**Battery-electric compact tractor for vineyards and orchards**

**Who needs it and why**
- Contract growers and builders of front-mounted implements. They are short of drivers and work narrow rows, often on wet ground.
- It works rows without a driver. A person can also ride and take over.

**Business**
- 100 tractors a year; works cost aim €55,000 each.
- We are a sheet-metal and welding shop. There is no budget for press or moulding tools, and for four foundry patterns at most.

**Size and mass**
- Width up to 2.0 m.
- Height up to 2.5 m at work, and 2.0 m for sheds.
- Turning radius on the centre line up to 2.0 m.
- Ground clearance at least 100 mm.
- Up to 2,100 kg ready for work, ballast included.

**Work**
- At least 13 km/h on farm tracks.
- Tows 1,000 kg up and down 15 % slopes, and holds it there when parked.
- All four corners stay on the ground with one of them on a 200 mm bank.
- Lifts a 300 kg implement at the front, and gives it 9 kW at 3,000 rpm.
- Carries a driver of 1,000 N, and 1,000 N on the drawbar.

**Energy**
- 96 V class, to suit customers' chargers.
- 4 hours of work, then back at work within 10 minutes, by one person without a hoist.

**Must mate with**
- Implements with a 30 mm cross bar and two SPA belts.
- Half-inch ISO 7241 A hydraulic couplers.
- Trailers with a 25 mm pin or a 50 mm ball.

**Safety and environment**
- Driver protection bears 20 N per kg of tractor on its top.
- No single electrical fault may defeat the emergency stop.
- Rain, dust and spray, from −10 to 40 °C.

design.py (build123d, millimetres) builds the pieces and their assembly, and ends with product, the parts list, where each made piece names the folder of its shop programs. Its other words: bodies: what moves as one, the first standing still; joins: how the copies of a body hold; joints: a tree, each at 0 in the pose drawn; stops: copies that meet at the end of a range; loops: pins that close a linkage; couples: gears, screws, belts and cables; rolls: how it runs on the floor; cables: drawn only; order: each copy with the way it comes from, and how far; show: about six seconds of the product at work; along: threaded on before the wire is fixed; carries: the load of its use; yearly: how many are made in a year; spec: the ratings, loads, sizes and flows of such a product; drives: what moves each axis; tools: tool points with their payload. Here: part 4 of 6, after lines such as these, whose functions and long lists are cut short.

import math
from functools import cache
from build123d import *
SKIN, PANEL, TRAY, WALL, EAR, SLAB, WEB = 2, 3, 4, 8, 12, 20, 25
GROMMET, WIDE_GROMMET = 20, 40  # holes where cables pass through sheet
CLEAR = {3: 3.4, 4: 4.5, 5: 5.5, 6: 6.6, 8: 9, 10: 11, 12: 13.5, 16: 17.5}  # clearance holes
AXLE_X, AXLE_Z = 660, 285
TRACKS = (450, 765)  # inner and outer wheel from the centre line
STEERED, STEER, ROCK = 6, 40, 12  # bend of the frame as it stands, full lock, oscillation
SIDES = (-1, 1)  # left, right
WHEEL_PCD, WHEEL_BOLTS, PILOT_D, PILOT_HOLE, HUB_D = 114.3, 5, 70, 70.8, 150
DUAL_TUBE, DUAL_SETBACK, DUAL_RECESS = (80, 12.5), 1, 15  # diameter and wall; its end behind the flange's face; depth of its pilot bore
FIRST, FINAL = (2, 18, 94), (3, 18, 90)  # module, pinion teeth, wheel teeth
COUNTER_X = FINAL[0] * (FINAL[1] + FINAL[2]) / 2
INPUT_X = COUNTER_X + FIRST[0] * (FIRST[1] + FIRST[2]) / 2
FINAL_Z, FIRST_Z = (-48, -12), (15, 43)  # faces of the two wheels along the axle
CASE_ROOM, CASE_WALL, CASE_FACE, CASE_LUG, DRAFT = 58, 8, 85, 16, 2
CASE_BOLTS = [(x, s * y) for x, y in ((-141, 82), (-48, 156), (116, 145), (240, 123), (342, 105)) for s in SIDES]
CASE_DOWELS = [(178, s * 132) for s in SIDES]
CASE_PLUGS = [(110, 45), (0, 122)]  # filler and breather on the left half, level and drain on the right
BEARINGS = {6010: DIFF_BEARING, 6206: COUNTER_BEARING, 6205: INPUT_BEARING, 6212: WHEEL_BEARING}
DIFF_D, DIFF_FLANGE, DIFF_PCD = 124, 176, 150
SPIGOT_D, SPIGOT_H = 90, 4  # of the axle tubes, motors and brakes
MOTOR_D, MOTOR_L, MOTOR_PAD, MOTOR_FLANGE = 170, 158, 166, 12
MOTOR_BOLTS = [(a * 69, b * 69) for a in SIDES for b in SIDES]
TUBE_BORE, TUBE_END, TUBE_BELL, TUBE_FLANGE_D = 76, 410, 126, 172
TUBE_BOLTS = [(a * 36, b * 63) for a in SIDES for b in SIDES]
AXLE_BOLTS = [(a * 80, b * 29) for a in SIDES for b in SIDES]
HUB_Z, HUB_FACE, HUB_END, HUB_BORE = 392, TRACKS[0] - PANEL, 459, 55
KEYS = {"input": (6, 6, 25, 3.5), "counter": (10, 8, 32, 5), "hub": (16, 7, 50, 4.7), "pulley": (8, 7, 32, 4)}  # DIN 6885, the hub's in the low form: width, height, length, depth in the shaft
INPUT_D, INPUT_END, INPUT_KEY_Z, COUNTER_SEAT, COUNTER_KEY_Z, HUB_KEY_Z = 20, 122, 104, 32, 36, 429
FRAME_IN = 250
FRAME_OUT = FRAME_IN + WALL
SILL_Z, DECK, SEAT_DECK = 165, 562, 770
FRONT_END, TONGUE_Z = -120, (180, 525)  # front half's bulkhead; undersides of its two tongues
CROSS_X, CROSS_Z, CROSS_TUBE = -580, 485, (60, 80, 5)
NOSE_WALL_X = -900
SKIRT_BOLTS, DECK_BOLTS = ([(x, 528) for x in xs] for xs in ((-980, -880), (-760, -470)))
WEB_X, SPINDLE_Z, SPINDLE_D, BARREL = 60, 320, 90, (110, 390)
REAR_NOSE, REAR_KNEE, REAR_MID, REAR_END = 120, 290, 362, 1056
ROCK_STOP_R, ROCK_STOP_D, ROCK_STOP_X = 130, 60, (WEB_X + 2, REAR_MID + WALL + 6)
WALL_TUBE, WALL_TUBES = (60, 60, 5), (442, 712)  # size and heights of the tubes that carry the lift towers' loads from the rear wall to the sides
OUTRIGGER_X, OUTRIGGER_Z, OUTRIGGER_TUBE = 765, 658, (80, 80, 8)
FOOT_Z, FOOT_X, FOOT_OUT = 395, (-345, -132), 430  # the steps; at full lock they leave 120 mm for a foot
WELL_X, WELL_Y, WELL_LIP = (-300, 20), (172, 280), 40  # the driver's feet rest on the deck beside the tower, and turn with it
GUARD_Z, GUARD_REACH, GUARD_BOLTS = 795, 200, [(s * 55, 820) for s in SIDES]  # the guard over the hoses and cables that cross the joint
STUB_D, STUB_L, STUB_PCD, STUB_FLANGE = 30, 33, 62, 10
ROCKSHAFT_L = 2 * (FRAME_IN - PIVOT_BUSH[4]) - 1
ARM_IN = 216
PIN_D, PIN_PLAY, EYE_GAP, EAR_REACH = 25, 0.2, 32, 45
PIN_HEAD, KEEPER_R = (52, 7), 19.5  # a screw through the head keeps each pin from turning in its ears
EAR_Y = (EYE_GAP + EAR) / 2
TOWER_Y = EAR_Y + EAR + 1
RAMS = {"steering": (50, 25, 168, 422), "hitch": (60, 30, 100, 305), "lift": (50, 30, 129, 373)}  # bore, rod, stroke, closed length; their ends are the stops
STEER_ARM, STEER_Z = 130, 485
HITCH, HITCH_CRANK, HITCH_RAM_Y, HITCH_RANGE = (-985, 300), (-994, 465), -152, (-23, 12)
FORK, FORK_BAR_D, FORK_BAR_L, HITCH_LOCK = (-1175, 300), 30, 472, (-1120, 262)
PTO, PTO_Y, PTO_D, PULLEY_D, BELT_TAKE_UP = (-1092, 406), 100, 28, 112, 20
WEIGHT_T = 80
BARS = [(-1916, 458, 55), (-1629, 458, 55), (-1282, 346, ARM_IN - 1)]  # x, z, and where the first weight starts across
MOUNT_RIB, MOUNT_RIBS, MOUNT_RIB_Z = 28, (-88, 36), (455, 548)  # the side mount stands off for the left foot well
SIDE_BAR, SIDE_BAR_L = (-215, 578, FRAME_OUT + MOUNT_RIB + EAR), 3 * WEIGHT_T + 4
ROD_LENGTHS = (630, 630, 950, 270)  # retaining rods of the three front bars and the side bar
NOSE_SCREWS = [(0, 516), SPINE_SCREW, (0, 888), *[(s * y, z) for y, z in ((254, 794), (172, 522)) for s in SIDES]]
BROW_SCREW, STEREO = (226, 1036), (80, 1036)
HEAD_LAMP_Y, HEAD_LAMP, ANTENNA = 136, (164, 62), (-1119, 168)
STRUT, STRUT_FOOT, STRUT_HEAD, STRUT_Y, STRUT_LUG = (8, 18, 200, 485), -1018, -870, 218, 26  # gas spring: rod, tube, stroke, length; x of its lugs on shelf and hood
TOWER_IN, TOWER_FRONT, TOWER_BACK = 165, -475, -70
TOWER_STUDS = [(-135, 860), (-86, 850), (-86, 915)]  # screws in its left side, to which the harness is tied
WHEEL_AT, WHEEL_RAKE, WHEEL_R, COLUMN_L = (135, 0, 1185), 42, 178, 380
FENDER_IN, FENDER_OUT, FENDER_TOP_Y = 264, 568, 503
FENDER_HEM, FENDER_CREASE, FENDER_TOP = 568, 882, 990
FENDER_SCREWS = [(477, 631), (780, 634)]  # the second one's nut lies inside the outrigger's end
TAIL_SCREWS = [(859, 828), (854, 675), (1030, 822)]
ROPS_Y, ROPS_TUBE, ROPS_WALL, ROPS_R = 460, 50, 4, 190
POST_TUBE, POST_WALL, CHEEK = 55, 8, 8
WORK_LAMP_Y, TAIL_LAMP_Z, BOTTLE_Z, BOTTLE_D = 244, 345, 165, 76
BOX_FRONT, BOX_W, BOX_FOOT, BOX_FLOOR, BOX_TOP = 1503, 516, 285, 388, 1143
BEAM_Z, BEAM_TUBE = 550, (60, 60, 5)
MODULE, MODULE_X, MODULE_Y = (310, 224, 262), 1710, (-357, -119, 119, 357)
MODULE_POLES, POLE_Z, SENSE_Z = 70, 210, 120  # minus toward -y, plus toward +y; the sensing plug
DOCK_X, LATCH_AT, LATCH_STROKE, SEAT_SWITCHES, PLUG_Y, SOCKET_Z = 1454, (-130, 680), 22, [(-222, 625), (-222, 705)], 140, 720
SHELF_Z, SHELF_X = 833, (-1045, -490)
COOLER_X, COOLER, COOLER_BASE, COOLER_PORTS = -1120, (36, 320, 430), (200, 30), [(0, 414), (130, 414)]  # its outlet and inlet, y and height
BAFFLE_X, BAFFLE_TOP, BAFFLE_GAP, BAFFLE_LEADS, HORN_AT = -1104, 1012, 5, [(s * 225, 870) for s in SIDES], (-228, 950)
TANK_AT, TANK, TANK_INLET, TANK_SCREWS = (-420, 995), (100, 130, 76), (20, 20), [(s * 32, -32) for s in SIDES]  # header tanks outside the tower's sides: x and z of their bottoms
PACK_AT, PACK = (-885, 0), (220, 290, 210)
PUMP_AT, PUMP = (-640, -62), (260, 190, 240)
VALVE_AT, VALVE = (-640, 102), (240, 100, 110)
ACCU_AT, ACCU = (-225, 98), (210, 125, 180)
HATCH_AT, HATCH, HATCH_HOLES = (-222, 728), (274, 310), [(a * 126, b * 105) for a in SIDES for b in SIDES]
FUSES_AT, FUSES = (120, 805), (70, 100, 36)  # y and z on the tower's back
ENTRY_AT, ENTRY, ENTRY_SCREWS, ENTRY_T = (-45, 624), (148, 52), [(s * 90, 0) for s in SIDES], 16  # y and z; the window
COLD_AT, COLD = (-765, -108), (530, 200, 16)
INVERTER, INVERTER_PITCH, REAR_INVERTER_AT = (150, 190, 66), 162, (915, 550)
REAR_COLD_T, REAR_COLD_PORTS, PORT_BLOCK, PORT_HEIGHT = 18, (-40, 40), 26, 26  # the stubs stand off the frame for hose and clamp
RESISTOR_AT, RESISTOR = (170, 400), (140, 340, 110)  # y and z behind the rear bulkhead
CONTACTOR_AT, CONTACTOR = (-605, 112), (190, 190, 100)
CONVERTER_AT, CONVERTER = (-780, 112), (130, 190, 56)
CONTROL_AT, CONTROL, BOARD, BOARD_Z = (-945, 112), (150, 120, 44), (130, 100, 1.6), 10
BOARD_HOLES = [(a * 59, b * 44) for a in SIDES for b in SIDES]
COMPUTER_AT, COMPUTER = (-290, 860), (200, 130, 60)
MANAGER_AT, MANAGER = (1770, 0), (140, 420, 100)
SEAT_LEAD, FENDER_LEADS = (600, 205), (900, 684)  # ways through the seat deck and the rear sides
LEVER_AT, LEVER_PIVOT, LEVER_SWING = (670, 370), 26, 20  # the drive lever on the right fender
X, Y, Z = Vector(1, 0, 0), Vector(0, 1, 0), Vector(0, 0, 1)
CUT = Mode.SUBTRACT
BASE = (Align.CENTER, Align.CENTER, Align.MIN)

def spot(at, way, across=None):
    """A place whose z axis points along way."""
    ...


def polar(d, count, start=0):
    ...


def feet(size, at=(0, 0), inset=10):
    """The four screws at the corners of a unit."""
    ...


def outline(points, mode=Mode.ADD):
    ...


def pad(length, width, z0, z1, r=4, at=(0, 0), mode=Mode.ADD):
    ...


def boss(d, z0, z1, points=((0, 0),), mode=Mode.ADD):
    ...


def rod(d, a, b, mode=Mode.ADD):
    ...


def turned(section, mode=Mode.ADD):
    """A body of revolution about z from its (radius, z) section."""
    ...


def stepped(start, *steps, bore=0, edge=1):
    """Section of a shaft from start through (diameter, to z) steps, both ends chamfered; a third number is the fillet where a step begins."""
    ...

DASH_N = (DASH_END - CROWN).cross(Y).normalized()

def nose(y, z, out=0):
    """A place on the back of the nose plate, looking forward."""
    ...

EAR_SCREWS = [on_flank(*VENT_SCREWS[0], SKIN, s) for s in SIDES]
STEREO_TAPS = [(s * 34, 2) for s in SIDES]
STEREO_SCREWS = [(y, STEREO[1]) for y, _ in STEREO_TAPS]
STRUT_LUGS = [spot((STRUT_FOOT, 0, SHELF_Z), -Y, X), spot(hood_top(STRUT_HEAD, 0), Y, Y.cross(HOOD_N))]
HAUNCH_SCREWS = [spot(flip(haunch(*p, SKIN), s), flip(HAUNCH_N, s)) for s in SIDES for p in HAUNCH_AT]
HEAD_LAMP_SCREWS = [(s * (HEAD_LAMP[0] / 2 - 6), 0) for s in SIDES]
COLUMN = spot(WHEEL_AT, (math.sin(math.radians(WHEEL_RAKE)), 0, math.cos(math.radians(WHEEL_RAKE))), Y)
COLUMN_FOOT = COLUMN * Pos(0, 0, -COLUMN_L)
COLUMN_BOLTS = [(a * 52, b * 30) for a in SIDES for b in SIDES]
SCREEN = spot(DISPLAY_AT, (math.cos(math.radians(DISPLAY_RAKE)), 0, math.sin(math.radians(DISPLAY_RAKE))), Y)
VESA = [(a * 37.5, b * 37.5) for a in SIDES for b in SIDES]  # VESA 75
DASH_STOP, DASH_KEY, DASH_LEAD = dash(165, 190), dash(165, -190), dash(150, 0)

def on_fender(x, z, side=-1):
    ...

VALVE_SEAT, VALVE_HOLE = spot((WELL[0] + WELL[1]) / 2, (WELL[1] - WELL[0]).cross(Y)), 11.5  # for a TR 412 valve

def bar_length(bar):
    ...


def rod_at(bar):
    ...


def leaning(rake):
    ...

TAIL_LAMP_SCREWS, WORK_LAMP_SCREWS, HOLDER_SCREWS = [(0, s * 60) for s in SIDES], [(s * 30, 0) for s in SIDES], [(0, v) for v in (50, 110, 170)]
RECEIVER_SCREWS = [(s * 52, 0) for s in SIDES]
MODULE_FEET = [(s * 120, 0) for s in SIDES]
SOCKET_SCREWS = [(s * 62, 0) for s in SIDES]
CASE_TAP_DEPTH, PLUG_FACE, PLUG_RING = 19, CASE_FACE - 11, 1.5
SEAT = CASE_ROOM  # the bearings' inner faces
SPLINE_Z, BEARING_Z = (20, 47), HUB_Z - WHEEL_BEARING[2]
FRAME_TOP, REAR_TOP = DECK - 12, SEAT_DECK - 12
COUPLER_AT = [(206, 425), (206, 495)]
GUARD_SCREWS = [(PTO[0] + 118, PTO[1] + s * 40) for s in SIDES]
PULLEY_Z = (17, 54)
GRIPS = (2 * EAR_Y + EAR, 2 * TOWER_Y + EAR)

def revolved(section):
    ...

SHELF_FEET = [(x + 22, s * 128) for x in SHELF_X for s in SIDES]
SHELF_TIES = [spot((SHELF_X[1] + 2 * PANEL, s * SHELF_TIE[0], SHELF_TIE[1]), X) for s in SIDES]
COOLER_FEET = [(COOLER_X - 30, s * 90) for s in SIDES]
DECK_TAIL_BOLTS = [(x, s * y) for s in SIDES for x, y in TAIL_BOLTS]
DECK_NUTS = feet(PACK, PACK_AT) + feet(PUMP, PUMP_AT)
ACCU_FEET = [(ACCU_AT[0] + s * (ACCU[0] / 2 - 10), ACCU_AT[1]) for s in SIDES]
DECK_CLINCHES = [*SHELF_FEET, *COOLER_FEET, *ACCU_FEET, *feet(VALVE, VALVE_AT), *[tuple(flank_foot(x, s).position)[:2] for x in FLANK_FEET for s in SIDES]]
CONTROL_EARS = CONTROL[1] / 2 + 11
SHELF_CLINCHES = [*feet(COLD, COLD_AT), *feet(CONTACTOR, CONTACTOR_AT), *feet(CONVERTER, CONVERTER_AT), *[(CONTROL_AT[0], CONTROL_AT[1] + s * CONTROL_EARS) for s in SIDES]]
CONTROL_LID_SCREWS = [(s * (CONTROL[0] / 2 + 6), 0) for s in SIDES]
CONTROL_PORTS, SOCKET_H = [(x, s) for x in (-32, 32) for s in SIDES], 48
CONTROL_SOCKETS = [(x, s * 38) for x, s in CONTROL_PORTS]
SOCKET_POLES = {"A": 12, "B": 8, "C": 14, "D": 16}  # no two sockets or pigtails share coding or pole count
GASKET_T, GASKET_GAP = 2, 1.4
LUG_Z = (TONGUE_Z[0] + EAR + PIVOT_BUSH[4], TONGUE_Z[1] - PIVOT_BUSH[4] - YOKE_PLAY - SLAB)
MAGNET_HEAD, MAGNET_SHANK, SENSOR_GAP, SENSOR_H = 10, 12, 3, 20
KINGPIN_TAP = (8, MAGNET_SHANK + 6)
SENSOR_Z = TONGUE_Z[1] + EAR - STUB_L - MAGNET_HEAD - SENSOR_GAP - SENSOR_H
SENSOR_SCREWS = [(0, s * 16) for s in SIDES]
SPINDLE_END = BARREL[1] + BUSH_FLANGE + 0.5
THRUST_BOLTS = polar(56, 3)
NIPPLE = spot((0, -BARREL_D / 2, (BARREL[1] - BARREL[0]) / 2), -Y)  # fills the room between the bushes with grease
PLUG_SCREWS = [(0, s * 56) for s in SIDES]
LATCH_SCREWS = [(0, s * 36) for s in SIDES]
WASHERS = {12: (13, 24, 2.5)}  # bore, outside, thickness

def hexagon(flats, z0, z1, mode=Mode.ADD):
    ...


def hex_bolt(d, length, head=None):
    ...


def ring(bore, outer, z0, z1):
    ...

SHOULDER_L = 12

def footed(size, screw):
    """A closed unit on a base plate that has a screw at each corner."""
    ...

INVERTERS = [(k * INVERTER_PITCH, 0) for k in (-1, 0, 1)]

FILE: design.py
def make_cell_module():
    with BuildPart() as module:
        pad(*MODULE[:2], 0, MODULE[2], 8)
        for s in SIDES:
            rod(22, (MODULE[0] / 2 - 1, s * MODULE_POLES, POLE_Z), (MODULE[0] / 2 + 18, s * MODULE_POLES, POLE_Z))
        pad(12, 30, SENSE_Z - 8, SENSE_Z + 8, 2, (MODULE[0] / 2 + 3, 0))
        boss(8, 0, 16, MODULE_FEET, CUT)
    return module.part


def make_battery_manager():
    with BuildPart() as manager:
        footed(MANAGER, 6)
    return manager.part


def make_dock_socket():
    """From the battery's wall along +z; the plug enters from -y."""
    with BuildPart() as socket:
        pad(144, 84, 0, 5, 8)
        pad(100, 84, 5, 92, 8)
        for s in SIDES:
            rod(21, (s * 25, -42, 60), (s * 25, -8, 60), CUT)
        boss(CLEAR[6], 0, 5, SOCKET_SCREWS, CUT)
    return socket.part


def make_dock_plug():
    """Its contacts lie deep in two insulating towers, out of a finger's reach."""
    top = SOCKET_Z - 43 - BEAM_Z - BEAM_TUBE[1] / 2
    with BuildPart() as plug:
        pad(44, 132, 0, 5, 8)
        pad(56, 90, 5, top, 8)
        for s in SIDES:
            with Locations((0, s * 25, top)):
                Cylinder(10, 24, align=BASE)
                with Locations((0, 0, 24)):
                    Cone(10, 5, 7, align=BASE)
        boss(8, top + 4, top + 31, [(0, s * 25) for s in SIDES], CUT)
        boss(CLEAR[5], 0, 5, PLUG_SCREWS, CUT)
    return plug.part


def make_latch_body():
    with BuildPart() as latch:
        pad(50, 92, 0, 6, 8)
        pad(50, 52, 6, 120, 8)
        boss(20.2, 0, 70, mode=CUT)
        boss(30.2, 10, 20.1 + LATCH_STROKE, mode=CUT)
        boss(CLEAR[6], 0, 6, LATCH_SCREWS, CUT)
    return latch.part


def make_latch_bolt():
    tip = DOCK_X - BOX_FRONT + PANEL + 4
    return revolved([(0, tip), (7, tip), (10, tip + 4), (10, 10.05), (15, 10.05), (15, 20), (10, 20), (10, 46), (0, 46)])


def stud_mounted(head, d=16, behind=22):
    """A fitting that stands on a panel at z = 0 and is held by a nut on its threaded neck."""
    return revolved([(0, -behind), (d / 2, -behind), (d / 2, 0), *head])


def make_bullet_camera():
    return stud_mounted([(13, 0), (13, 5), (10, 8), (6, 8), (5, 5), (0, 5)])


def make_seat_switch():
    return stud_mounted([(12, 0), (12, 4), (9, 4), (9, 30), (0, 30)], 18, 30)


def make_beacon():
    return stud_mounted([(56, 0), (56, 8), (50, 30, 12), (0, 32)])


def make_stop_button():
    return stud_mounted([(14.7, 0), (14.7, 11), (9, 11), (9, 20), (20, 20), (20, 39, 9), (0, 39)], 22, 47)


def make_key_switch():
    return stud_mounted([(14.7, 0), (14.7, 9), (11, 12), (6, 12), (6, 30, 3), (0, 30)], 22, 47)


def make_pto_switch():
    """Pulled to start, struck to stop."""
    return stud_mounted([(14.7, 0), (14.7, 8), (7, 8), (7, 20), (17, 23), (17, 32, 4), (0, 32)], 22, 47)


def make_lift_switch():
    with BuildPart() as switch:
        add(stud_mounted([(14.7, 0), (14.7, 10), (11, 13), (0, 13)], 22, 47))
        pad(8, 34, 13, 30, 3)
    return switch.part


def make_horn_button():
    return stud_mounted([(14.7, 0), (14.7, 9), (11, 9), (11, 13, 2), (0, 13)], 22, 47)


def make_horn():
    return stud_mounted([(14, 0), (14, 10), (36, 18), (36, 32, 3), (22, 32), (22, 38, 2), (0, 38)])


def panel_socket(coding):
    """Drawn with the harness's plug screwed on; its coding key, at an angle of its own, lets no other plug in."""
    with BuildPart() as socket:
        add(stud_mounted([(14, 0), (14, 4), (11, 4), (11, 12), (13.5, 12), (13.5, 30), (11, 32), (11, SOCKET_H - 2), (9, SOCKET_H), (0, SOCKET_H)], 22, 10))
        boss(4, 4, 12, [polar(22, 1, 0)[0], polar(22, 1, 75 + 35 * list(SOCKET_POLES).index(coding))[0]])
    return socket.part


def make_coupler():
    """Half-inch quick coupler, ISO 7241 A."""
    return stud_mounted([(15, 0), (15, 18), (19, 20), (19, 52), (10.3, 52), (10.3, 26), (0, 26)], 22, 30)


def make_charge_socket():
    return stud_mounted([(44, 0), (44, 8), (34, 12), (36, 38, 8), (0, 40)], 40, 45)


def make_antenna():
    with BuildPart() as antenna:
        pad(32, 32, 0, 44, 6)
        chamfer(antenna.faces().sort_by(Axis.Z)[-1].edges(), 2)
        boss(16, -16, 0)
    return antenna.part


def make_row_camera():
    """Looks along the vine row from inside its guard."""
    with BuildPart() as camera:
        with BuildSketch(Plane.YZ):
            outline([(-96, 3), (16, 3), (30, 118, 32), (-84, 132, 32)])
            outline([(-82, 13), (4, 13), (16, 108, 22), (-72, 119, 22)], CUT)
        extrude(amount=16, both=True)
        pad(44, 48, 8, 92, 8, (0, -34))
        boss(26, 0, 4)
        boss(16, -22, 0)
    return camera.part


def make_head_lamp():
    with BuildPart() as lamp:
        pad(*HEAD_LAMP, 0, 4, 10)
        pad(HEAD_LAMP[0] - 28, HEAD_LAMP[1] - 16, -30, 14, 8)
        chamfer(lamp.faces().sort_by(Axis.Z)[-1].edges(), 4)
        boss(CLEAR[4], 0, 4, HEAD_LAMP_SCREWS, CUT)
    return lamp.part


def make_work_lamp():
    with BuildPart() as lamp:
        pad(160, 36, 0, 42, 10)
        chamfer(lamp.faces().sort_by(Axis.Z)[-1].edges(), 3)
        boss(6, 0, 14, WORK_LAMP_SCREWS, CUT)
    return lamp.part


def make_tail_lamp():
    with BuildPart() as lamp:
        pad(24, 136, 0, 4, 8)
        pad(26, 104, 4, 22, 8)
        fillet(lamp.faces().sort_by(Axis.Z)[-1].edges(), 5)
        boss(CLEAR[4], 0, 4, TAIL_LAMP_SCREWS, CUT)
    return lamp.part


def make_extinguisher():
    r = BOTTLE_D / 2
    with BuildPart() as bottle:
        turned([(0, 0), (r, 0, 6), (r, 292, 26), (14, 300), (14, 322), (0, 322)])
        pad(70, 20, 322, 346, 8, (12, 0))  # handle
    return bottle.part


def make_extinguisher_holder():
    """Its back lies on z = 0; the bottle stands along y in its cup and strap."""
    middle = BOTTLE_D / 2 + 8
    with BuildPart() as holder:
        pad(34, 244, 0, 4, 4, (0, 112))
        for y0, y1 in ((-10, 22), (196, 228)):
            rod(BOTTLE_D + 10, (0, y0, middle), (0, y1, middle))
        rod(BOTTLE_D, (0, 0, middle), (0, 240, middle), CUT)
        boss(CLEAR[4], 0, 4, HOLDER_SCREWS, CUT)
    return holder.part


def make_stereo_camera():
    """Behind its front face at z = 0."""
    with BuildPart() as camera:
        pad(2 * STEREO[0] + 40, 32, -34, 0, 8)
        boss(22, 0, 3, [(s * STEREO[0], 0) for s in SIDES])
        boss(4, -10, 0, STEREO_TAPS, CUT)
    return camera.part


def make_receiver():
    with BuildPart() as receiver:
        pad(120, 30, 0, 4, 8)
        boss(88, 0, 26)
        chamfer(receiver.faces().sort_by(Axis.Z)[-1].edges(), 8)
        boss(CLEAR[4], 0, 4, RECEIVER_SCREWS, CUT)
    return receiver.part


def make_angle_sensor():
    with BuildPart() as sensor:
        pad(30, 46, 0, SENSOR_H, 10)
        boss(4, 0, 10, SENSOR_SCREWS, CUT)
    return sensor.part


def make_steering_unit():
    """Hand metering pump with its column, from its flange along +z."""
    with BuildPart() as unit:
        pad(128, 84, -10, 0, 10)
        boss(82, -120, -10)
        boss(45, 0, COLUMN_L - 34)
        boss(22.1, -60, COLUMN_L, mode=CUT)
        boss(32.1, -60, -40, mode=CUT)
        boss(CLEAR[8], -10, 0, COLUMN_BOLTS, CUT)
    return unit.part


def make_steering_shaft():
    with BuildPart() as shaft:
        turned(stepped(-59.9, (32, -40.1), (22, COLUMN_L - 30), (18, COLUMN_L - 7), (16, COLUMN_L + 15)))
        with Locations((17, 0, COLUMN_L - 18.5)):
            Box(18, 20, 23, mode=CUT)  # the flat that drives it
    return shaft.part


def make_lever_base():
    with BuildPart() as base:
        boss(22, -22, 0)
        boss(64, 0, 6)
        pad(40, 36, 6, LEVER_PIVOT + 14, 6)
        rod(12.2, (0, -18, LEVER_PIVOT), (0, 18, LEVER_PIVOT), CUT)
    return base.part


def make_drive_lever():
    """Pushed forward to drive, pulled to reverse; let go, it centres and the motors brake."""
    bridge = LEVER_PIVOT + 24
    with BuildPart() as lever:
        pad(26, 48.4, bridge, bridge + 6, 1)
        for s in SIDES:
            pad(26, 6, LEVER_PIVOT - 10, bridge, 1, (0, s * 21.2))
        rod(12, (0, -21, LEVER_PIVOT), (0, 21, LEVER_PIVOT))
        turned([(0, bridge), (6, bridge), (6, 76), (14, 82), (18, 140, 12), (0, 140)])
    return lever.part


def make_magnet():
    """Potted in the head of an aluminium screw, which centres it and keeps it off the steel."""
    return hex_bolt(KINGPIN_TAP[0], MAGNET_SHANK, MAGNET_HEAD)


def make_insert():
    return ring(5, 6, -8, 0)


def make_dowel():
    return revolved(stepped(0, (8, 28), edge=0.8))


def threaded_rod(length):
    return ring(0, 12, -length, 0)


def make_wheel_nut():
    with BuildPart() as nut:
        hexagon(24, 0, 8)
        boss(16, 0, 8, mode=CUT)
    return nut.part

# ---------------------------------------------------------------- how it goes together

# Every screw without a lock nut takes thread-locking compound.
HERE, REAR, OVER = Pos(), Rot(0, 0, STEERED), Rot(180, 0, 0)
HANDS = dict(zip(SIDES, ("left", "right")))
PLACES, BODIES, JOINS, ORDER, COPY = {}, {"front": []}, [], [], {}
JOINTS, LOOPS, COUPLES, DRIVES, STOPS = [], [], [], [], []


def half_of(body):
    return HERE if body.startswith(("front", "hitch", "steering", "pto", "hood")) else REAR


def point(body, p):
    return [round(c, 3) for c in (half_of(body) * Pos(p)).position]


def heading(place, way=Z):
    return [round(c, 5) for c in (place * Pos(way)).position - place.position]


def fit(piece, body, *places):
    """Enters copies of a piece on a body, and gives their names."""
    names = []
    for place in places or [HERE]:
        PLACES.setdefault(piece, []).append(half_of(body) * place)
        names.append(f"{piece}-{len(PLACES[piece])}")
        COPY[names[-1]] = (body, PLACES[piece][-1])
    BODIES.setdefault(body, []).extend(names)
    return names


def copies(piece, shape):
    return [place * shape for place in PLACES[piece]]


def at(place, points, z=0):
    return [place * Pos(*p, z) for p in points]


def behind(places, depth):
    """The places on the far side of a wall, looking away from it."""
    return [place * Pos(0, 0, -depth) * OVER for place in places]


def across(y, x=0, z=0):
    return [Pos(x, s * y, z) for s in SIDES]


def outward(points, y):
    """Places on both sides at (x, z) points, looking out."""
    return [spot((x, s * y, z), Y * s, X) for s in SIDES for x, z in points]


def join(how, names, others):
    JOINS.extend([a, b, how] for a in names for b in others)


def pair(how, names, others):
    JOINS.extend([a, b, how] for a, b in zip(names, others))


def put(names, way=Z, travel=600):
    return [{"put": names, "from": heading(half_of(COPY[names[0]][0]), way), "travel": travel}]


def from_sides(names, travel=400):
    half = len(names) // 2
    return put(names[:half], -Y, travel) + put(names[half:], Y, travel)


def push(names, travel=60, way=Z):
    """Steps for copies that each come along their own axis."""
    ways = {}
    for name in names:
        ways.setdefault(tuple(heading(COPY[name][1], way)), []).append(name)
    return [{"put": together, "from": list(d), "travel": travel} for d, together in ways.items()]


def via(names, *moves):
    """Steps for copies that are led in round corners; the moves run from their place outward."""
    return [{"put": [name], "path": [heading(half_of(COPY[name][0]), move) for move in moves]} for name in names]


def singly(steps):
    return [{**step, "put": [name]} for step in steps for name in step["put"]]


def screw(piece, body, places, travel=45):
    return push(fit(piece, body, *places), travel)


def group(name, *steps):
    """Builds these steps aside."""
    steps = [step for run in steps for step in run]
    ORDER.append({"group": name, "steps": [{"put": steps[0]["put"]}, *steps[1:]]})
    COPY[f"@{name}"] = COPY[steps[0]["put"][0]]
    return [f"@{name}"]


def then(*steps):
    ORDER.extend(step for run in steps for step in run)


def joint(name, kind, on, moves, where, axis, **more):
    JOINTS.append({"name": name, "type": kind, "on": on, "moves": moves, "at": point(moves, where), "axis": heading(half_of(moves), axis), **more})


def fitting(piece, body, places, wall, d=16):
    """Fittings on a panel, each with its nut behind."""
    return push(fit(piece, body, *places), 70) + screw(f"Panel nut M{d}", body, behind(places, wall))


def grommets(walls, places, hole=GROMMET):
    names = fit(f"Grommet {hole}", COPY[walls[0]][0], *places)
    pair("press", names, walls)
    return push(names, 14)


def weld_nuts(plate, places):
    names = fit("Weld nut", COPY[plate[0]][0], *behind(places, TRAY))
    join("weld", names, plate)
    return push(names, 15)


def with_nuts(sheet, backs, d=6):
    """A loose sheet, with nuts pressed in at these places on its back."""
    nuts = fit(f"Clinch nut M{d}", COPY[sheet[0]][0], *backs)
    join("press", nuts, sheet)
    return group(f"{sheet[0].lower()} with nuts", put(sheet), push(nuts, 8))


def bearing(number, housing, shaft, place, travel=120):
    """Pressed on its shaft by the inner ring; the outer ring later slides into its housing."""
    rings = fit(f"Bearing {number} outer ring", COPY[housing][0], place) + fit(f"Bearing {number} inner ring", COPY[shaft][0], place)
    join("press", rings[1:], [shaft])
    return [{"put": rings, "from": heading(COPY[rings[0]][1]), "travel": travel}]


def key(name, body, shaft, d, z):
    return push(fit(f"{name.capitalize()} key", body, shaft * spot((d / 2 - KEYS[name][3], 0, z), X, Z)), 15)


def bushes(body, seats, places):
    names = fit("Pivot bush", body, *places)
    pair("press", names, seats * (len(names) // len(seats)))
    return push(names, 30)


def stubs(body, places):
    """Flanged pivots, each screwed to the plate that it passes through."""
    bolts = [place * Pos(*p, STUB_FLANGE) for place in places for p in polar(STUB_PCD, 3, 90)]
    return push(fit("Pivot stub", body, *places), 45) + screw("Hex bolt M8x20", body, bolts, 30)


def upright(p, y):
    """Places on both sides whose y axis points up."""
    return [spot((p[0], s * y, p[1]), Y * s, X * -s) for s in SIDES]


def pin(body, where, axis, keeper, long=False):
    """A pin with its nut; its keeper screw lies toward keeper."""
    head = spot(Vector(where) + axis * (GRIPS[long] / 2), axis, keeper)
    return (screw(("Short pin", "Long pin")[long], body, [head], GRIPS[long] + 32) + screw("Button screw M6x16", body, [head * Pos(KEEPER_R, 0, PIN_HEAD[1])], 18)
            + screw("Lock nut M20", body, behind([head], GRIPS[long] + 0.5), 32))


def cylinder(name, on, moves, anchor, eye, axis):
    """A cylinder from its anchor on one body to its eye on another; gives barrel and rod."""
    barrel, rod_body, reach = f"{name} barrel", f"{name} rod", Vector(eye) - Vector(anchor)
    seat = spot(anchor, reach.cross(axis), reach)
    stroke, closed = RAMS[name][2], RAMS[name][3] - reach.length
    joint(f"{name} anchor", "hinge", on, barrel, anchor, axis)
    joint(f"{name} stroke", "slide", barrel, rod_body, anchor, reach.normalized(), range=[round(closed, 2), round(closed + stroke, 2)])
    LOOPS.append({"between": [rod_body, moves], "at": point(barrel, eye), "axis": heading(half_of(barrel), axis)})
    return fit(barrel.capitalize(), barrel, seat) + fit(rod_body.capitalize(), rod_body, seat * Pos(-closed, 0))


def axle_frame(half):
    return spot((-AXLE_X if half == "front" else AXLE_X, 0, AXLE_Z), Y, X)


def half_axle(half, side):
    """The tube, half shaft and hub of one side."""
    end, wheel = axle_frame(half) * (HERE if side > 0 else OVER), f"{half} {HANDS[side]} wheel"
    tube, flange, mount = fit("Axle tube", half, end), fit("Tube flange", half, end * Pos(0, 0, CASE_FACE)), fit("Axle mount", half, end * Pos(0, 0, FRAME_IN - SKIN - EAR))
    join("weld", tube, flange + mount)
    welded = group(f"{wheel} tube", put(tube), push(mount, 200, -Z), push(flange, 40, -Z))
    bare = fit("Half shaft", wheel, end)
    shaft = group(f"{wheel} shaft", put(bare), bearing(6212, *tube, *bare, end * Pos(0, 0, BEARING_Z)))
    seal, hub = fit("Wheel seal", half, end * Pos(0, 0, TUBE_END - 2) * OVER), fit("Hub", wheel, end)
    pair("press", seal + hub, tube + bare)
    return (put(welded, Y * side, 40) + screw("Cap screw M10x25", half, at(end, TUBE_BOLTS, CASE_FACE + EAR), 35) + put(shaft, Y * side, 460)
            + screw("Circlip", half, [end * Pos(0, 0, HUB_Z)], 90) + put(seal, Y * side, 80) + key("hub", wheel, end, HUB_BORE, HUB_KEY_Z) + push(hub, 90)
            + screw("Hub washer", wheel, [end * Pos(0, 0, HUB_END)]) + screw("Hex bolt M16x35", wheel, [end * Pos(0, 0, HUB_END + WALL)]))


def transaxle(half):
    """Gear case with its motor, brake and hubs, built lying on its left half."""
    axle, mesh = axle_frame(half), 180 / FINAL[1]
    carrier, counter, rotor = f"{half} axle", f"{half} countershaft", f"{half} motor"
    lay, drive = axle * Pos(COUNTER_X, 0) * Rot(0, 0, mesh), axle * Pos(INPUT_X, 0) * Rot(0, 0, (180 - mesh * FIRST[2]) / FIRST[1])
    cases = fit("Axle case", half, axle * OVER, axle)
    gears = [fit("Side gear", f"{half} {HANDS[s]} wheel", axle * (HERE if s > 0 else OVER))[0] for s in SIDES]
    pinions = fit("Differential pinions", carrier, axle * Rot(0, 90, 0))
    final, first = fit("Final wheel", carrier, axle), fit("First wheel", counter, lay)
    shaft, pinion = fit("Countershaft", counter, lay), fit("Input shaft", rotor, drive)
    cage = fit("Differential case", carrier, axle)
    journals = [[step for case, turn in zip(cases, (OVER, HERE)) for step in bearing(n, case, journal, on * turn * Pos(0, 0, SEAT), 80)]
                for n, journal, on in zip(BEARINGS, cage + shaft + pinion, (axle, lay, drive))]
    join("press", first, shaft)
    differential = group(f"{half} differential", put(cage + pinions + gears), put(final, -Y, 80),
                         screw("Cap screw M10x30", carrier, at(axle, polar(DIFF_PCD, 6), FINAL_Z[1] + EAR)), journals[0])
    cluster = group(f"{half} cluster", put(shaft), key("counter", counter, lay, COUNTER_SEAT, COUNTER_KEY_Z), push(first, 80), journals[1])
    gear_set = group(f"{half} gear set", put(cluster), put(differential, -X, 80), put(group(f"{half} input", put(pinion), journals[2]), X, 80))
    dowels = fit("Dowel", half, *at(axle, CASE_DOWELS, -14))
    join("press", dowels, cases[:1])
    seals = fit("Input seal", half, *[axle * Pos(INPUT_X, 0) * turn * Pos(0, 0, CASE_FACE - SPIGOT_H - 0.5) * OVER for turn in (OVER, HERE)])
    pair("press", seals, cases)
    pads = [axle * Pos(INPUT_X, 0) * turn * Pos(0, 0, CASE_FACE) for turn in (OVER, HERE)]
    brake = fit("Brake body", half, pads[0]) + fit("Brake disc", rotor, drive * OVER * Pos(0, 0, CASE_FACE))
    motor = fit("Traction motor", half, pads[1]) + fit("Traction rotor", rotor, drive * Pos(0, 0, CASE_FACE))
    bolts = at(axle, CASE_BOLTS, CASE_LUG)
    plugs, plugs_on = ([place for turn in (OVER, HERE) for place in at(axle * turn, CASE_PLUGS, z)] for z in (PLUG_FACE, PLUG_FACE + PLUG_RING))
    built = group(
        f"{half} transaxle", put(cases[:1]), put(gear_set, Y, 240),
        push(dowels, 30), push(cases[1:], 140), screw("Cap screw M8x45", half, bolts, 55), screw("Lock nut M8", half, behind(bolts, 2 * CASE_LUG), 20),
        screw("Plug ring", half, plugs, 10), screw("Oil plug", half, plugs_on[:1] + plugs_on[2:]), screw("Breather", half, plugs_on[1:2]), from_sides(seals, 60),
        *[key("input", rotor, drive, INPUT_D, s * INPUT_KEY_Z) for s in SIDES], from_sides(brake + motor, 60),
        screw("Cap screw M8x25", half, [p for pad_face in pads for p in at(pad_face, MOTOR_BOLTS, MOTOR_FLANGE)], 35), *[half_axle(half, s) for s in SIDES])
    for body, on in ((carrier, axle), (counter, lay), (rotor, drive), *[(f"{half} {hand} wheel", axle) for hand in HANDS.values()]):
        joint(body, "hinge", half, body, on.position, -Y)
    # The wheels turn with the differential's case as they do straight ahead; in a bend they differ
    COUPLES.extend([{"follows": counter, "drive": carrier, "ratio": -FINAL[2] / FINAL[1], "between": shaft + final},
                    {"follows": rotor, "drive": counter, "ratio": -FIRST[2] / FIRST[1], "between": pinion + first},
                    *[{"follows": f"{half} {hand} wheel", "drive": carrier, "ratio": 1, "between": [gear, *pinions], "unit": True} for hand, gear in zip(HANDS.values(), gears)]])
    DRIVES.append({"joint": carrier, "by": motor, "rated": 1000, "peak": 1800, "speed": 825, "brake": True})  # 40 and 72 N m through 26.1 : 1, less 4 %; full power from 7.4 to 14.8 km/h
    x = axle.position.X
    shims = fit("Axle shim", half, *upright((x, AXLE_Z), FRAME_IN - SKIN))
    return put(built, -Z, 420) + put(shims, -Z, 250) + screw("Hex bolt M12x25", half, outward([(x + u, AXLE_Z + v) for u, v in AXLE_BOLTS], FRAME_OUT), 30)


def wheel(name, body, middle):
    """A rim of two welded halves with its tyre."""
    halves, tyre = fit("Rim half", body, middle) + fit("Inner rim half", body, middle * OVER), fit("Tyre", body, spot(middle.position, -Y, X))
    join("weld", halves[:1], halves[1:])
    valve = fit("Tyre valve", body, middle * VALVE_SEAT)
    join("press", tyre, halves)  # the beads are levered over the flange and seated by air
    pair("press", valve, halves)
    return group(name, put(halves[:1]), push(halves[1:], 30), push(valve, 40, -Z), push(tyre, 300))


def dual_wheels(half, side):
    end, body = axle_frame(half) * (HERE if side > 0 else OVER), f"{half} {HANDS[side]} wheel"
    inner, outer = end * Pos(0, 0, TRACKS[0]), end * Pos(0, 0, TRACKS[1]) * Rot(0, 0, 180 / WHEEL_BOLTS)
    flange, tube = fit("Dual flange", body, inner * Pos(0, 0, PANEL)), fit("Dual tube", body, inner * Pos(0, 0, PANEL + DUAL_SETBACK))
    star, pilot = fit("Dual star", body, outer * Pos(0, 0, -PANEL - EAR)), fit("Dual pilot", body, outer * Pos(0, 0, -PANEL))
    join("weld", tube, flange + star)
    join("weld", pilot, star)
    extension = group(f"{body} extension", put(star), push(pilot, 30), push(tube, 30, -Z), push(flange, 30, -Z))
    studs = polar(WHEEL_PCD, WHEEL_BOLTS)
    return (put(wheel(f"{body}, inner", body, inner), Y * side, 200) + put(extension, Y * side, 160) + screw("Hex bolt M12x40", body, at(inner, studs, PANEL + SLAB))
            + put(wheel(f"{body}, outer", body, outer), Y * side, 200) + screw("Washer M12", body, at(outer, studs, PANEL), 10)
            + screw("Hex bolt M12x20", body, at(outer, studs, PANEL + WASHERS[12][2])))


STEER_ANCHOR = (CROSS_X + CROSS_TUBE[0] / 2 + EAR_REACH, STEER_ARM, STEER_Z)
PTO_MOTOR = spot((PTO[0], PTO_Y, PTO[1]), -Y, -X)
HITCH_ANCHOR = (CROSS_X - CROSS_TUBE[0] / 2 - EAR_REACH, HITCH_RAM_Y, CROSS_Z)


def front_frame():
    sides, tube = fit("Front side", "front", *across(FRAME_IN + WALL / 2)), fit("Cross tube", "front", Pos(CROSS_X, 0, CROSS_Z))
    bulkhead, wall = fit("Front bulkhead", "front", Pos(FRONT_END, 0, 0)), fit("Nose wall", "front", Pos(NOSE_WALL_X, 0, 0))
    tongues = fit("Frame tongue", "front", *[Pos(0, 0, z) for z in TONGUE_Z])
    ears = fit("Cylinder ear", "front", *[Pos(STEER_ANCHOR) * Pos(0, 0, s * EAR_Y) for s in SIDES], *[spot(Vector(HITCH_ANCHOR) + Y * s * EAR_Y, Y, -X) for s in SIDES])
    boards = fit("Footboard", "front", *[spot((sum(FOOT_X) / 2, s * FRAME_OUT, FOOT_Z), Z, X * s) for s in SIDES])
    x, z, y = SIDE_BAR
    mount, bar = fit("Side mount", "front", Pos(0, EAR / 2 - y, 0)), fit("Side weight bar", "front", Pos(x, -y - SIDE_BAR_L / 2, z))
    cap = fit("Bar cap", "front", Pos(x, -y - SIDE_BAR_L - WALL / 2, z))
    ribs = fit("Mount rib", "front", *[Pos(x + dx, -FRAME_OUT, 0) for dx in MOUNT_RIBS])
    pads = fit("Tail pad", "front", *[Pos(0, 0, FRAME_TOP + WALL / 2) * turn for turn in (OVER, HERE)])
    join("weld", sides, tube + bulkhead + wall)
    join("weld", ears, tube)
    join("weld", tongues + pads, bulkhead)
    join("weld", ribs, sides[:1] + mount)
    pair("weld", boards + bar + cap, sides + mount + bar)
    then([{"put": tube}], put(ears[:2], X, 60), put(ears[2:], -X, 60), from_sides(sides, 60), put(bulkhead, X, 60), put(wall), put(tongues, X, 60),
         from_sides(boards, 60), put(pads, Z, 30), put(ribs, -Y, 60), put(mount, -Y, 60), put(bar, -Y, 60), put(cap, -Y, 60))

def centre_joint():
    web, lugs = fit("Yoke web", "yoke", Pos(WEB_X, 0, 0)), fit("Yoke lug", "yoke", *[Pos(0, 0, z) for z in LUG_Z])
    ears = fit("Steering ear", "yoke", *[spot((0, STEER_ARM, STEER_Z + s * EAR_Y), Z, -X) for s in SIDES])
    spindle, shelf = fit("Spindle", "yoke", SPINDLE_AXIS), fit("Sensor shelf", "yoke", Pos(0, 0, SENSOR_Z))
    join("weld", lugs + ears + spindle, web)
    join("weld", shelf, lugs[1:])
    yoke = group("yoke", put(web), put(spindle, X, 40), put(lugs + ears, -X, 40), bushes("yoke", lugs, [Pos(0, 0, LUG_Z[0]) * OVER, Pos(0, 0, LUG_Z[1] + SLAB)]), put(shelf, -Z, 40),
                 put(fit("Angle sensor", "yoke", Pos(0, 0, SENSOR_Z)), -X, 70), screw("Cap screw M4x12", "yoke", behind(at(HERE, SENSOR_SCREWS, SENSOR_Z), TRAY), 20))
    kingpins = [spot((0, 0, TONGUE_Z[0]), -Z, -X), Pos(0, 0, TONGUE_Z[1] + EAR)]
    lower, upper = fit("Pivot stub", "front", kingpins[0]), fit("Sensor kingpin", "front", kingpins[1])
    magnet = screw("Magnet", "front", behind(kingpins[1:], STUB_L), 20)
    eye = point("yoke", (0, STEER_ARM, STEER_Z))
    joint("articulation", "hinge", "front", "yoke", (0, 0, SPINDLE_Z), Z, range=[-STEER - STEERED, STEER - STEERED])
    ram = cylinder("steering", "front", "yoke", STEER_ANCHOR, eye, Z)
    DRIVES.append({"joint": "articulation", "by": ram, "rated": 2400, "peak": 3300, "speed": 23})  # pulling at 175 bar: at full lock, and straight
    # The anchor pin hangs head down, so that it comes out under the deck
    then(put(ram, X, 600), pin("front", STEER_ANCHOR, -Z, -X), put(yoke, X, 200), push(lower, 45), put(group("upper kingpin", put(upper), magnet), Z, 50),
         screw("Hex bolt M8x20", "front", [p for place in kingpins for p in at(place, polar(STUB_PCD, 3, 90), STUB_FLANGE)], 30), pin("yoke", (0, STEER_ARM, STEER_Z), Z, X))


SPINDLE_AXIS = spot((0, 0, SPINDLE_Z), X, Y)


def rear_frame():
    """The welded rear half, slid onto the yoke's spindle."""
    sides = fit("Rear side left", "rear") + fit("Rear side right", "rear")
    nose_plate, bulkhead, wall = fit("Rear nose", "rear", Pos(REAR_NOSE, 0, 0)), fit("Rear bulkhead", "rear", Pos(REAR_MID, 0, 0)), fit("Rear wall", "rear", Pos(REAR_END, 0, 0))
    barrel, stop = fit("Barrel", "rear", SPINDLE_AXIS * Pos(0, 0, BARREL[0])), fit("Rock stop", "rear", Pos(0, 0, ROCK_STOP_R) * SPINDLE_AXIS)
    outrigger, towers = fit("Outrigger", "rear", Pos(OUTRIGGER_X, 0, OUTRIGGER_Z)), fit("Lift tower", "rear", *across(TOWER_Y))
    stays = fit("Fender stay", "rear", *across(FENDER_OUT - TRAY / 2))
    # The cheeks are welded 1 mm wider than the post; they are drawn as its bolts pull them in
    cheeks = fit("Post cheek", "rear", *[Pos(0, s * ROPS_Y + k * (POST_TUBE + CHEEK) / 2, 0) for s in SIDES for k in SIDES])
    liners = fit("Barrel bush", "rear", SPINDLE_AXIS * Pos(0, 0, BARREL[0]) * OVER, SPINDLE_AXIS * Pos(0, 0, BARREL[1]))
    join("weld", sides, nose_plate + bulkhead + wall + outrigger)
    join("weld", barrel + stop, nose_plate + bulkhead)
    tubes = fit("Wall tube", "rear", *[Pos(REAR_END - WALL_TUBE[0] / 2, 0, z) for z in WALL_TUBES])
    join("weld", towers + tubes, wall)
    join("weld", tubes, sides)
    join("weld", stays + cheeks, outrigger)
    join("press", liners, barrel)
    nutted = [with_nuts([stay], behind([on_fender(*p, s) for p in FENDER_SCREWS + TAIL_SCREWS], SKIN + TRAY))[0] for stay, s in zip(stays, SIDES)]
    frame = group("rear frame", put(barrel), put(nose_plate, -X, 40), put(bulkhead, X, 50), put(stop, -X, 330), from_sides(sides, 60), put(tubes, X, 200), put(wall, X, 200), put(towers, X, 60),
                  put(outrigger, Y, 900), from_sides(cheeks, 200), from_sides(nutted, 40), push(liners, 70), screw("Grease nipple", "rear", [SPINDLE_AXIS * Pos(0, 0, BARREL[0]) * NIPPLE], 15),
                  grommets(sides, outward([FENDER_LEADS], FRAME_OUT), WIDE_GROMMET))
    end = SPINDLE_AXIS * Pos(0, 0, SPINDLE_END)
    then(put(frame, X, 340), screw("Thrust plate", "yoke", [end]), screw("Cap screw M12x30", "yoke", at(end, THRUST_BOLTS, EAR)))
    joint("oscillation", "hinge", "yoke", "rear", (BARREL[0], 0, SPINDLE_Z), X, range=[-ROCK, ROCK], holds_by="load")
    STOPS.extend({"joint": "oscillation", "at": s * ROCK, "between": stop + ["Yoke web-1"]} for s in SIDES)


def front_hitch():
    shaft = fit("Rockshaft", "hitch", spot((HITCH[0], 0, HITCH[1]), Y))
    arms, cranks = fit("Hitch arm", "hitch", *across(ARM_IN + EAR / 2)), fit("Hitch crank", "hitch", *[Pos(0, HITCH_RAM_Y + s * EAR_Y, 0) for s in SIDES])
    plate = fit("PTO plate", "hitch", Pos(0, PTO_Y + WALL / 2, 0))
    join("weld", arms + cranks + plate, shaft)
    joint("hitch", "hinge", "front", "hitch", (HITCH[0], 0, HITCH[1]), Y, range=list(HITCH_RANGE))
    hitch = group("hitch", put(shaft), put(cranks, -Y, 200), put(plate, Y, 200), from_sides(arms, 60), bushes("hitch", shaft, upright(HITCH, ROCKSHAFT_L / 2)), power_take_off())
    eye = (HITCH_CRANK[0], HITCH_RAM_Y, HITCH_CRANK[1])
    ram = cylinder("hitch", "front", "hitch", HITCH_ANCHOR, eye, Y)
    DRIVES.append({"joint": "hitch", "by": ram, "rated": 4400, "peak": 4800, "speed": 10})  # its valve section relieves at 140 bar
    then(fitting("Coupler", "front", [spot((NOSE_WALL_X, *p), -X) for p in COUPLER_AT], WALL, 22),
         put(ram, -X, 500), pin("front", HITCH_ANCHOR, Y, X), put(hitch, -Z, 400), stubs("front", upright(HITCH, FRAME_OUT)), pin("hitch", eye, Y, -Z))


def power_take_off():
    flange = spot((PTO[0], PTO_Y, PTO[1]), -Y, X)
    nose_end, bolts = flange * OVER, at(flange, MOTOR_BOLTS, MOTOR_FLANGE)
    motor = fit("PTO motor", "hitch", PTO_MOTOR) + fit("PTO rotor", "pto", flange)
    joint("pto", "hinge", "hitch", "pto", flange.position, Y)
    DRIVES.append({"joint": "pto", "by": motor, "rated": 31, "peak": 50, "speed": 18000})  # 10 kW at 3000 rpm
    return (put(motor, -Y, 56) + singly(screw("Cap screw M8x30", "hitch", bolts, 35) + screw("Lock nut M8", "hitch", behind(bolts, MOTOR_FLANGE + WALL), 20))
            + key("pulley", "pto", nose_end, PTO_D, sum(PULLEY_Z) / 2) + screw("PTO pulley", "pto", [nose_end])
            + screw("Pulley washer", "pto", [nose_end * Pos(0, 0, PULLEY_Z[1])], 10) + screw("Hex bolt M10x20", "pto", [nose_end * Pos(0, 0, PULLEY_Z[1] + TRAY)], 30)
            + via(fit("Belt guard", "hitch"), Z * 6, X * 260) + screw("Button screw M6x10", "hitch", outward(GUARD_SCREWS, PTO_Y + WALL + SKIN)[2:], 20))


def hang_weights(piece, body, bar, sides):
    x, z, y = bar
    weights = fit(piece, body, *[spot((x, s * (y + WEIGHT_T * (k + 0.5)), z), -Y, X) for s in sides for k in range(3)])
    return [step for name in weights for step in put([name], Z, 200)]


def ballast():
    """The weight carrier, locked in the hitch, and the weights by the left footboard."""
    bars = fit("Weight bar", "hitch", *[Pos(x, 0, z) for x, z, _ in BARS[:2]]) + fit("Wide weight bar", "hitch", Pos(BARS[2][0], 0, BARS[2][1]))
    spines, tongues = fit("Spine", "hitch", *across(BARS[0][2] - WALL / 2)), fit("Hitch tongue", "hitch", *across(BARS[2][2] - EAR / 2))
    fork = fit("Fork bar", "hitch", spot((FORK[0], 0, FORK[1]), Y))
    ends = [fit(piece, "hitch", *across((bar_length(bar) + WALL) / 2, *bar[:2])) for piece, bar in zip(("Bar cap", "Bar cap", "Stand"), BARS)]
    join("weld", spines, bars)
    join("weld", tongues, bars[2:] + fork)
    for bar, caps in zip(bars, ends):
        join("weld", caps, [bar])
    locks = outward([HITCH_LOCK], ARM_IN + EAR)
    carrier = group("weight carrier", put(bars), from_sides(spines, 500), from_sides(tongues, 300), put(fork, Y, 500), *[from_sides(caps, 30) for caps in ends])
    then(put(carrier, -X, 320), screw("Hex bolt M16x50", "hitch", locks, 60), screw("Lock nut M16", "hitch", behind(locks, 2 * EAR + 1), 35))
    for bar, length in zip(BARS, ROD_LENGTHS):
        x, z = rod_at(bar)
        then(hang_weights("Front weight", "hitch", bar, SIDES), screw(f"Threaded rod M12x{length}", "hitch", [spot((x, length / 2, z), Y)], length + 40),
             screw("Lock nut M12", "hitch", outward([(x, z)], bar[2] + 3 * WEIGHT_T)))
    x, z = rod_at(SIDE_BAR)
    then(hang_weights("Side weight", "front", SIDE_BAR, [-1]), screw(f"Threaded rod M12x{ROD_LENGTHS[3]}", "front", [spot((x, EAR - SIDE_BAR[2] - ROD_LENGTHS[3], z), -Y)], 300),
         screw("Lock nut M12", "front", outward([(x, z)], SIDE_BAR[2] + 3 * WEIGHT_T)[:1]))


def unit(piece, body, place, size, bolt="Cap screw M6x12", travel=260):
    """A bought unit on its four feet."""
    return screw(piece, body, [place], travel) + singly(screw(bolt, body, at(place, feet(size), 5), size[2] + 35))


COLD_PLATE = Pos(*COLD_AT, SHELF_Z)
COMPUTER_SEAT = spot((COMPUTER_AT[0], -TOWER_IN, COMPUTER_AT[1]), Y, X)
FUSE_SEAT = spot((TOWER_BACK, *FUSES_AT), -X, -Y)
HATCH_SEAT = spot((HATCH_AT[0], TOWER_IN + PANEL, HATCH_AT[1]), Y, X)
HATCH_SCREWS = at(HATCH_SEAT, HATCH_HOLES, SKIN)
REAR_COLD = spot((REAR_INVERTER_AT[0], FRAME_IN, REAR_INVERTER_AT[1]), -Y, X)
REAR_INVERTER = REAR_COLD * Pos(0, 0, REAR_COLD_T)
GUARD_SEATS = [spot((TOWER_BACK + PANEL + SKIN, *p), X) for p in GUARD_BOLTS]
LEVER = Pos(*LEVER_AT, FENDER_TOP + SKIN)
RESISTOR_SEAT = spot((REAR_MID + WALL, *RESISTOR_AT), X, Y)
TANK_SEATS = upright(TANK_AT, TOWER_IN + PANEL)  # oil on the left, coolant on the right
HORN_SEAT = spot((BAFFLE_X - SKIN, *HORN_AT), -X)
REAR_NODE = spot((REAR_INVERTER_AT[0], -FRAME_IN, REAR_INVERTER_AT[1]), Y, X)


def cable_entry(body, x, bolt, travel=20):
    """On the back of a wall across the tractor."""
    place = spot((x, *ENTRY_AT), X, Y)
    return screw("Cable entry", body, [place], travel) + screw(bolt, body, at(place, ENTRY_SCREWS, ENTRY_T), 30)


def deck_and_tower():
    deck, sides, back, top = fit("Deck", "front"), [fit(piece, "front", place)[0] for piece, place in zip(("Tower side", "Hatch side"), across(TOWER_IN + PANEL / 2))], fit("Tower back", "front"), fit("Dash", "front")
    plate, stand, post, grille = fit("Column plate", "front", COLUMN_FOOT), fit("Display stand", "front"), fit("Grille post", "front"), fit("Grille", "front")
    join("weld", sides, deck + back + top + plate)
    pair("weld", back + stand + post + grille, deck + top + deck + post)
    baffle, tank_nuts = fit("Air baffle", "front"), [behind(at(seat, TANK_SCREWS), PANEL) for seat in TANK_SEATS]
    join("weld", baffle, deck + grille)
    column = fit("Steering unit", "front", COLUMN_FOOT) + fit("Steering shaft", "steering wheel", COLUMN_FOOT)
    entry, studs = at(spot((TOWER_BACK, *ENTRY_AT), X, Y), ENTRY_SCREWS), outward(TOWER_STUDS, TOWER_IN + PANEL)[:len(TOWER_STUDS)]
    tower = group("tower", put(with_nuts(deck, behind(at(HERE, DECK_CLINCHES, DECK), TRAY))), weld_nuts(deck, at(HERE, DECK_NUTS, DECK)),
                  put(with_nuts(sides[:1], behind(studs, PANEL) + tank_nuts[0]) + with_nuts(sides[1:], behind(HATCH_SCREWS, SKIN + PANEL) + tank_nuts[1]), Z, 60), put(plate, -X, 450),
                  put(with_nuts(back, behind(HAUNCH_SCREWS, SKIN + PANEL) + behind(entry, 0) + behind(GUARD_SEATS, SKIN + PANEL)), X, 150), put(top, Z, 60),
                  put(stand, DASH_N, 40), put(post, Z, 30), put(with_nuts(grille, behind([nose(*p) for p in NOSE_SCREWS], PANEL) + behind(EAR_SCREWS, 2 * SKIN + PANEL)), -X, 40),
                  put(baffle, X, 30), grommets(baffle * 2, [spot((BAFFLE_X, *p), X) for p in BAFFLE_LEADS]), via(fit("Horn", "front", HORN_SEAT), -X * 30, -Z * 80, -Y * 150),
                  screw("Panel nut M16", "front", behind([HORN_SEAT], SKIN)), screw("Button screw M6x16", "front", studs, 20),
                  put(column, -leaning(WHEEL_RAKE), 900), screw("Cap screw M8x20", "front", behind(at(COLUMN_FOOT, COLUMN_BOLTS), 10), 25),
                  fitting("Stop button", "front", [DASH_STOP], PANEL, 22), fitting("Key switch", "front", [DASH_KEY], PANEL, 22), grommets(top, [DASH_LEAD]))
    # It steers through oil, by its metering unit and the cylinder, so that no fixed ratio couples it to the frame
    joint("steering wheel", "hinge", "front", "steering wheel", WHEEL_AT, leaning(WHEEL_RAKE), holds_by=column)
    then(put(tower, Z, 100), screw("Button screw M8x12", "front", outward(DECK_BOLTS, FRAME_OUT + TRAY), 20), singly(screw("Button screw M8x12", "front", at(HERE, DECK_TAIL_BOLTS, DECK), 60)))


def under_the_hood():
    on_deck, on_shelf = (lambda p: Pos(*p, DECK)), (lambda p: Pos(*p, SHELF_Z))
    case = on_shelf(CONTROL_AT)
    shell, gasket = fit("Control case", "front", case), fit("Control gasket", "front", case * Pos(0, 0, CONTROL[2] - GASKET_GAP))
    shelf, lug = fit("Shelf", "front"), fit("Strut lug", "front", Pos(0, STRUT_Y - (SHOULDER_L + WALL) / 2, 0) * STRUT_LUGS[0])
    join("glue", gasket, shell)
    join("weld", lug, shelf)
    lid = group("control lid", put(fit("Control lid", "front", case * Pos(0, 0, CONTROL[2]))),
                *[fitting(f"Panel socket {coding}", "front", [place], SKIN, 22) for coding, place in zip(SOCKET_POLES, at(case, CONTROL_SOCKETS, CONTROL[2] + SKIN))])
    controller = group("controller", put(shell), push(gasket, 10), put(fit("Control board", "front", case * Pos(0, 0, BOARD_Z)), Z, 60),
                       screw("Tapping screw 2.9x9.5", "front", at(case, BOARD_HOLES, BOARD_Z + BOARD[2]), 50), put(lid, Z, 30),
                       screw("Tapping screw 4.2x13", "front", at(case, CONTROL_LID_SCREWS, CONTROL[2] + SKIN), 20))
    then(via(fit("Computer", "front", COMPUTER_SEAT), Y * 20, Vector(HATCH_AT[0] - COMPUTER_AT[0], 0, HATCH_AT[1] - COMPUTER_AT[1] - 25), Y * 400),
         screw("Button screw M6x12", "front", behind(at(COMPUTER_SEAT, feet(COMPUTER)), PANEL), 20),
         via(fit("Accumulator", "front", on_deck(ACCU_AT)), Z * 45, Y * 250), via(fit("Cap screw M6x16", "front", *at(HERE, ACCU_FEET, DECK + 5)), Z * 90, Y * 150),
         via(fit("Fuse block", "front", FUSE_SEAT), -X * 90, Y * 150), screw("Button screw M4x10", "front", behind(at(FUSE_SEAT, feet(FUSES)), PANEL), 20),
         via(fit("Hatch", "front", HATCH_SEAT), Y * 20, Z * WELL_LIP, Y * 200), screw("Button screw M6x10", "front", HATCH_SCREWS, 15), cable_entry("front", TOWER_BACK + PANEL, "Cap screw M6x25", 100),
         put(fit("Stereo camera", "front", nose(0, STEREO[1] - 2, -PANEL)), X, 20), screw("Button screw M4x10", "front", [nose(*p) for p in STEREO_SCREWS], 20),
         via(fit("Cooler", "front", on_deck((COOLER_X, 0))), X * 80, Z * 520), singly(screw("Hex bolt M6x16", "front", at(HERE, COOLER_FEET, DECK + 5), 19)),
         unit("Fixed pack", "front", on_deck(PACK_AT), PACK, "Cap screw M8x16"), unit("Pump unit", "front", on_deck(PUMP_AT), PUMP, "Cap screw M8x16"), unit("Valve block", "front", on_deck(VALVE_AT), VALVE, "Cap screw M6x16"),
         put(group("shelf", put(with_nuts(shelf, behind(at(HERE, SHELF_CLINCHES, SHELF_Z), PANEL) + behind(SHELF_TIES, 2 * PANEL))), put(lug, Z, 20)), Z, 300),
         singly(screw("Hex bolt M6x12", "front", at(HERE, SHELF_FEET, DECK + PANEL), 15)), screw("Button screw M6x12", "front", SHELF_TIES, 20),
         screw("Oil tank", "front", TANK_SEATS[:1], 60), screw("Coolant tank", "front", TANK_SEATS[1:], 60), screw("Cap screw M6x12", "front", [p for seat in TANK_SEATS for p in at(seat, TANK_SCREWS, 5)], 20),
         screw("Cold plate", "front", [COLD_PLATE]), screw("Cap screw M6x25", "front", at(COLD_PLATE, feet(COLD), COLD[2]), 30),
         *[unit("Inverter", "front", place, INVERTER, "Cap screw M6x16") for place in at(COLD_PLATE, INVERTERS, COLD[2])],
         unit("Contactor box", "front", on_shelf(CONTACTOR_AT), CONTACTOR), unit("Converter", "front", on_shelf(CONVERTER_AT), CONVERTER),
         put(controller, Z, 60), screw("Cap screw M6x12", "front", at(case, [(0, s * CONTROL_EARS) for s in SIDES], 5), 20))


def drivers_place():
    then(screw("Hose guard", "front", [HERE], 60), screw("Button screw M6x10", "front", GUARD_SEATS, 15),
         screw("Display", "front", [SCREEN], 40), screw("Button screw M4x10", "front", behind(at(SCREEN, VESA), PANEL), 20),
         screw("Steering wheel", "steering wheel", [COLUMN], 60), screw("Wheel nut", "steering wheel", [COLUMN * Pos(0, 0, -6)]))
